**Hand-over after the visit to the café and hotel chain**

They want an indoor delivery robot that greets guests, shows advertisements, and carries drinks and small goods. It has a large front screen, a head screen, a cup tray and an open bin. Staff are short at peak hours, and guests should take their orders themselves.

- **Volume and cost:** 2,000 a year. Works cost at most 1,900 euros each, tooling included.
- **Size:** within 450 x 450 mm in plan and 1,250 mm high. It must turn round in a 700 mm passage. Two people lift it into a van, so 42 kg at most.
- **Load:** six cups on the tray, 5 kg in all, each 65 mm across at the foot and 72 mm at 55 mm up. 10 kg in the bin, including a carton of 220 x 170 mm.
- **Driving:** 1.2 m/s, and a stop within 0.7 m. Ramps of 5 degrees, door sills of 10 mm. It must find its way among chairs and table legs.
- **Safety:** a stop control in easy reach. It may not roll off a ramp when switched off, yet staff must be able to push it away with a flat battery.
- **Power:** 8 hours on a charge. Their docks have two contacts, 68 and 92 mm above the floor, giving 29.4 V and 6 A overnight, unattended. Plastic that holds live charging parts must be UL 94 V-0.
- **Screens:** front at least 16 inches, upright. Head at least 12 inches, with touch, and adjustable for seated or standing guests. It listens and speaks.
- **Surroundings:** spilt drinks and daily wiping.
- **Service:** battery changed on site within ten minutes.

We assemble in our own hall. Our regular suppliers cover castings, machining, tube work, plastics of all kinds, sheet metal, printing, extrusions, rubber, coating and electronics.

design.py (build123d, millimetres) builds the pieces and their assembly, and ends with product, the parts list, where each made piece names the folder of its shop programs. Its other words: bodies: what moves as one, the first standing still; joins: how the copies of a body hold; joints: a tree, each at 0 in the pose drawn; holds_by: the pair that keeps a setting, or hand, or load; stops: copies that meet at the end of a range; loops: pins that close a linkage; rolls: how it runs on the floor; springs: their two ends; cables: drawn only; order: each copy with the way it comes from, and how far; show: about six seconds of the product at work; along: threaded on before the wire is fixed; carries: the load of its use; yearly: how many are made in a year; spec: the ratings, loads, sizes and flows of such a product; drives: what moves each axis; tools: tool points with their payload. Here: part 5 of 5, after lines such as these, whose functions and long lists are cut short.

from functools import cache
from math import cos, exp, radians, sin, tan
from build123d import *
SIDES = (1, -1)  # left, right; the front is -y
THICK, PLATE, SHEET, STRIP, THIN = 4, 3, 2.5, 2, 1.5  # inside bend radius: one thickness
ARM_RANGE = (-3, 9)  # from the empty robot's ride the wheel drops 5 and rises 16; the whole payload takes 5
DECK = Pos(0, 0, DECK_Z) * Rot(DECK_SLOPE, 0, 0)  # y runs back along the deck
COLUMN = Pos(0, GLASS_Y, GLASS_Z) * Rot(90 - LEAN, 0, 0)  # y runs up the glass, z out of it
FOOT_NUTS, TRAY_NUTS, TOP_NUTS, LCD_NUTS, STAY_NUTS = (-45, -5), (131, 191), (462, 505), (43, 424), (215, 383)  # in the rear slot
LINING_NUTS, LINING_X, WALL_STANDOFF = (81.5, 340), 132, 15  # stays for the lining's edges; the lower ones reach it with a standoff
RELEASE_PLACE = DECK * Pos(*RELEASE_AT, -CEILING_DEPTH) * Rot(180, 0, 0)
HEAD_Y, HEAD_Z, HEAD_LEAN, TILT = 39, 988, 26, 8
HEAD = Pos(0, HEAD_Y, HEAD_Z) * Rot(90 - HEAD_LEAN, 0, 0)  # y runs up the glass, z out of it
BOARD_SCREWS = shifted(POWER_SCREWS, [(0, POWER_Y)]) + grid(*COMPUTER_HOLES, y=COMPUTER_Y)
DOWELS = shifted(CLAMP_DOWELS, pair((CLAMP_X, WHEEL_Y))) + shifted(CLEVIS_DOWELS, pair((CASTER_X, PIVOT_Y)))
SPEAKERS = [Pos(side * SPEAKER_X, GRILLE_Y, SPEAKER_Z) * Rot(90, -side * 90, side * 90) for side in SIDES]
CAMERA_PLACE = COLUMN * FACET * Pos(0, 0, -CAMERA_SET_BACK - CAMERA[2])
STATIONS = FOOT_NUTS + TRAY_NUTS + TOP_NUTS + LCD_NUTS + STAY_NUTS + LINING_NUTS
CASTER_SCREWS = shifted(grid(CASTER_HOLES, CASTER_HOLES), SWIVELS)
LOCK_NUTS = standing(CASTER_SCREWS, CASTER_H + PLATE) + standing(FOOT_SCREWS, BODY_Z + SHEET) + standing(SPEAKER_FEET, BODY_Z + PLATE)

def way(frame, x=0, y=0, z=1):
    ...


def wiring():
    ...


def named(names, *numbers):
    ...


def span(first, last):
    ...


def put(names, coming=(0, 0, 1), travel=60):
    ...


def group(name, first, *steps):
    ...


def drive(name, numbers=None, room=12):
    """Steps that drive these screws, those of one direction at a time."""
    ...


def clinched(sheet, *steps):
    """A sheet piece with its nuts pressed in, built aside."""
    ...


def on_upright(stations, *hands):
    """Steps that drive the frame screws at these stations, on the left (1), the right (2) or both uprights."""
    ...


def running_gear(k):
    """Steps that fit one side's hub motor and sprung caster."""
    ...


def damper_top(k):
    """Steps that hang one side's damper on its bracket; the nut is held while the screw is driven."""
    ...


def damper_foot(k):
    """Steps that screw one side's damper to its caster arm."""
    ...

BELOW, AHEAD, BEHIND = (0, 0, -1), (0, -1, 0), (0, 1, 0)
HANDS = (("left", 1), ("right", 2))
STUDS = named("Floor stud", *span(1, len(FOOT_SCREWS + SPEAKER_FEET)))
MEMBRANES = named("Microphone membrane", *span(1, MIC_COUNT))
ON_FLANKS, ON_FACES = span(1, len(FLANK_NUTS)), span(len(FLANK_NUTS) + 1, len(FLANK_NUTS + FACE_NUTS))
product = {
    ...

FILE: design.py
    # Rails
    #   25.2 V, 12 A, and 15 for 2 s: battery with its 15 A fuse, power board, main switch in the door (two cores), back to the board
    #   25.2 V motor rail: precharge and motor relay on the power board, to the motor driver, which is set to draw 9 A, and 12 for 2 s
    #     A motor's phases take 12 A at rated torque and 26 at peak. Peak torque is for low speed and one wheel at a time; both together give 7.4 N m each
    #   12 V base, 1.3 A: 5 A converter on the power board, to the navigation computer, which feeds the fan (12 V) and lidar, depth camera and obstacle sensor (5 V)
    #   12 V body, 3.5 A, and 4.2 at the crests of sound: 5 A converter, up the left rear post to the display driver, which feeds front LCD, amplifier and head
    #   29.4 V charge, 6 A: two contacts, diodes that keep them dead off the dock, the battery. The computer reads the contacts' voltage and the pack's gauge; the lidar finds the dock
    #   Brake release, 0.6 A: through diodes from the battery, ahead of the main switch, or from the reserve battery, which the dock keeps full and which lasts 30 minutes
    # Motors and encoders: one lead each, out of the hollow axle to the motor driver; its CAN comes from the navigation computer
    # Brakes: one lead each from the power board, 0.3 A to lift and 0.08 to hold. The driver's output lifts them; their springs close them when the motor rail is dead
    # Release button: two cores down the left rear post. While it is held, both brakes lift, and 10 N roll a stopped, switched-off or flat robot
    # Stop button: four cores down the left rear post to the power board. One contact opens the driver's stop input, which has a cable of its own;
    #   the other, or the computer's watchdog, drops a latch, which opens that input too, and the motor relay 1 s later. Only a new start closes the latch
    # Start: a pulse of 0.5 s precharges the motor rail. The latch holds, and the driver may run and lift the brakes, only if the motor relay has closed by then
    # Right rear post: Ethernet to the head, USB to the depth camera, serial to the obstacle sensor
    # Neck: HDMI, Ethernet, supply and microphones, threaded in this order with their plugs on. In the head: LCD ribbon and two antenna leads
    # Each cable is one strand up to its socket, without its cores, plug and ties
    "cables": wiring(),
    # The looms go in before bin and lining, and each is plugged in before its cover closes; they have no steps
    # Shell and bin screws are driven before the base is on; in service they take an offset driver in the scanner slot
    # The head's leads are plugged from the front, through the head plate's two notches, before its bezel goes on; the batteries' and the door's through the doorway
    # Two screws open the door on the fuse, two more free the battery
    "order": [
        {"put": ["Floor plate-1"]}, put(STUDS, BELOW, 25),
        put(named("Front post, Rear post", 1, 2), BELOW), *drive("Post screw", span(1, 8)), put(named("Floor bush", 1, 2), travel=15),
        clinched("Top plate", put("Shoulder strap-1", way(DECK)), put(named("Ceiling standoff", *span(1, 4)), way(DECK, z=-1), 20)), clinched("Tray support"),
        group("boards", "Board carrier-1", put(["Display driver-1", "Amplifier-1"], way(COLUMN, z=-1)), *drive("Module screw")),
        *[group(f"{hand} upright", f"Upright-{k}", put(named("Slot nut", *ON_FLANKS[(k - 1) * len(STATIONS):k * len(STATIONS)]), way(COLUMN, 0, 1, 0), 580),
                put(f"{hand.title()} gusset-1", (side, 0, 0)), *on_upright(FOOT_NUTS, k), put(f"Lead bush-{k}", (-side, 0, 0), 15)) for (hand, k), side in zip(HANDS, SIDES)],
        group("top bar", "Cross member-3", put(named("Slot nut", *ON_FACES[2:]), (-1, 0, 0), 110)),
        group("frame", "Cross member-1", put(named("Slot nut", *ON_FACES[:2]), (-1, 0, 0), 110),
              put("@left upright", (1, 0, 0)), *drive("Frame bolt", (1, 2)), put("@right upright", (-1, 0, 0)), *drive("Frame bolt", (3, 4)),
              put("@tray support", BEHIND), *on_upright(TRAY_NUTS, 1, 2), put("Cross member-2", way(COLUMN)), *drive("Frame bolt", span(5, 8)),
              put("@boards", way(COLUMN, 0, 1, 0), 380),
              put("@top plate", travel=120), *on_upright(TOP_NUTS, 1, 2), put("@top bar", way(COLUMN)), *drive("Frame bolt", span(9, 12)),
              put(named("Loom clip", 1, 2), way(COLUMN, z=-1), 20)),
        *[group(f"{hand} speaker", f"Speaker bracket-{k}", put(f"Speaker-{k}", way(SPEAKERS[k - 1]), 30), *drive("Speaker screw", span(4 * k - 3, 4 * k))) for hand, k in HANDS],
        put("@frame"), put("@left speaker"), put("@right speaker"), put(named("Lock nut", *span(len(CASTER_SCREWS) + 1, len(LOCK_NUTS))), travel=150),
        *[step for k, side in enumerate(SIDES, 1) for step in (
            put(f"Display bracket-{k}", (side, 0, 0)), *on_upright(LCD_NUTS, k),
            *[step for n, s in zip((2 * k - 1, 2 * k, 2 * k + 3, 2 * k + 4), STAY_NUTS + LINING_NUTS) for step in (put(f"Shell stay-{n}", (side, 0, 0)), *on_upright([s], k))])],
        group("low sensor", "Sensor plate-1", put("Obstacle sensor-1", way(COLUMN)), *drive("Sensor screw", (1, 2))),
        group("camera", "Camera bracket-1", put("Depth camera-1", way(CAMERA_PLACE), 10), *drive("Sensor screw", (3, 4))),
        put("@low sensor", way(COLUMN, z=-1)), *drive("Frame screw", ON_FACES[:2]), put("@camera", way(COLUMN)), *drive("Frame screw", ON_FACES[2:]),
        put("Body shell-1", travel=680), put("Floor pan-1", BELOW), *drive("Shell screw"), *drive("Stay screw"), *drive("Shoulder screw"),
        group("display", "Front LCD-1", put("LCD rail-1", (1, 0, 0)), *drive("LCD rail screw", (1, 3)), put("LCD rail-2", (-1, 0, 0)), *drive("LCD rail screw", (2, 4)),
              put(named("Glass sill", 1, 2), way(COLUMN)), *drive("Sill screw"), put(["Front tape-1"] + named("Fascia seal", 1, 2), way(COLUMN)), put("Front glass-1", way(COLUMN))),
        put("@display", way(COLUMN), 80), *drive("LCD screw"),
        put(["Chin fascia-1", "Brow fascia-1"], AHEAD), *drive("Fascia screw"),
        put(["Sensor window-1", "Camera window-1"], way(COLUMN), 20),
        group("neck", "Neck-1", put(named("Tie mount", 1, 2), BELOW), *drive("Tie mount screw"), put("Neck socket-1", BELOW), *drive("Neck screw", span(1, 4))),
        put("@neck"), *drive("Socket screw"),
        group("deck", "Deck cover-1", put("Neck seal-1", way(DECK)), put("Neck collar-1", way(DECK)), *drive("Collar screw"), put(MEMBRANES, way(DECK, z=-1)),
              put("Microphone gasket-1", way(DECK, z=-1)), put("Microphone board-1", way(DECK, z=-1)), *drive("Microphone board screw"),
              put("Stop gasket-1", way(DECK)), put(["Stop switch-1", "Stop button-1"], way(DECK)), put("Stop switch nut-1", way(DECK, z=-1), 30)),
        put("Deck tape-1", travel=170), put("@deck", travel=170), *drive("Deck screw", room=60),
        put("Yoke-1"), put("Neck bush-1", travel=15), *drive("Neck screw", span(5, 8)), put(["Hinge base-1", "Hinge leaf-1"]), *drive("Hinge base screw"), put("Neck cap-1"), *drive("Neck cap screw"),
        group("head back", "Head plate-1", put(named("Small clinch nut", *span(1, 4)), way(HEAD), 15), put("Android computer-1", way(HEAD, z=-1)), *drive("Android screw"),
              put("Head cover-1", way(HEAD, z=-1)), *drive("Head plate screw"), put(named("Antenna", 1, 2), way(HEAD))),
        put("@head back", way(HEAD), 80), *drive("Hinge leaf screw"),
        group("head front", "Head bezel-1", put("Glass tape-1", way(HEAD)), put("Head glass-1", way(HEAD)), put("Head LCD-1", way(HEAD, z=-1))),
        put("@head front", way(HEAD)), *drive("Bezel screw"),
        {"put": ["Bin-1"], "path": [[0, 0, 60], [0, 320, 0]]}, *drive("Bin screw"), put(named("Wall standoff", 1, 2), BEHIND, 20),
        put("Bay lining-1", BEHIND, 320), *drive("Lining screw"), put(["Release switch-1", "Release button-1"], way(RELEASE_PLACE), 30),
        group("tray", "Tray plate-1", put(named("Tray spacer", *span(1, 4))), *drive("Spacer screw"), put("Cup plate-1"), *drive("Cup plate screw")),
        put("@tray"), *drive("Tray screw"),
        group("lidar", "Lidar plate-1", put("Lidar-1"), *drive("Lidar screw")),
        group("base top", "Upper plate-1", put(named("Pillar", *span(1, 6)) + named("Spring seat", 3, 4) + named("Damper bracket", 1, 2), BELOW),
              *drive("Pillar screw", span(1, 6)), *drive("Seat screw", (3, 4)), *drive("Damper bracket screw"), *damper_top(1), *damper_top(2),
              {"put": ["Fan-1"], "path": [[-8, 0, 0], [0, 0, -120]]}, *drive("Fan screw"), put("Reserve battery-1", BELOW), *drive("Reserve battery screw"),
              put("Lidar seal-1"), put("@lidar", BELOW), *drive("Lidar plate screw"), put("Base lid-1"), *drive("Lid screw")),
        put("@base top", BELOW), *drive("Post screw", span(9, 16)), put(named("Duct bush", 1, 2), BELOW, 15),
        clinched("Contact bracket"),
        clinched("Battery clamp", put(named("Board standoff", *span(1, len(BOARD_SCREWS))), BELOW, 15), put(named("Battery pad", 1, 2), BEHIND), put(["Power board-1", "Navigation computer-1"]), *drive("Board screw")),
        # The springs stand on the arms' seats; with the arms hanging they are barely longer than their room
        group("chassis", "Lower plate-1", put(named("Dowel", *span(1, len(DOWELS))), travel=15), put(named("Axle block, Pivot bracket", 1, 2) + ["Motor driver-1"]),
              *drive("Axle block screw"), *drive("Pivot bracket screw"), *drive("Driver screw"),
              put(named("Anti-tip fork, Anti-tip roller"), BELOW), *drive("Roller screw"),
              put("@battery clamp", travel=80), *drive("Battery clamp screw"),
              *running_gear(1), *running_gear(2), *drive("Axle cap screw"), put(named("Caster spring", 1, 2))),
        put("@chassis", BELOW, 120), *drive("Pillar screw", span(7, 12)),
        *damper_foot(1), *damper_foot(2),
        put("Skirt-1", BELOW, 170), *drive("Skirt screw"),
        put("Battery-1", BEHIND, 240), {"put": ["@contact bracket"], "path": [[0, 0, THICK], [0, 60, 0]]}, *drive("Contact bracket screw"),
        group("contacts", "Contact carrier-1", put(named("Charging contact", 1, 2), BEHIND), *drive("Contact screw"),
              put(named("Ring terminal", 1, 2), AHEAD, 30), *drive("Terminal screw", room=25), put("Main switch-1", BEHIND)),
        put("@contacts", BEHIND), *drive("Carrier screw"),
    ],
    "show": [
        {"move": {"roll": 900}, "seconds": 2.5},
        *[{"move": {f"{hand} suspension": angle}, "seconds": 0.25} for hand, _ in HANDS for angle in (ARM_RANGE[1], 0)],
        {"move": {"head tilt": -TILT}, "seconds": 0.8},
        {"move": {"head tilt": 0}, "seconds": 0.6},
        {"move": {"left caster swivel": 180, "right caster swivel": 180}, "seconds": 0.6},
        {"move": {"roll": 0}, "seconds": 2},
    ],
    # Loaded and at 1.2 m/s all the time, it draws 51 W for the 12 V loads, 6 for brakes and relays, 3 for the driver, 20 for traction and 2 for sound. Nine tenths of 794 Wh last 8.7 h
    "spec": {"size": [384, 391, 1100], "grams": 35000, "volts": 25.2, "watts": 82, "run_hours": 8},
}
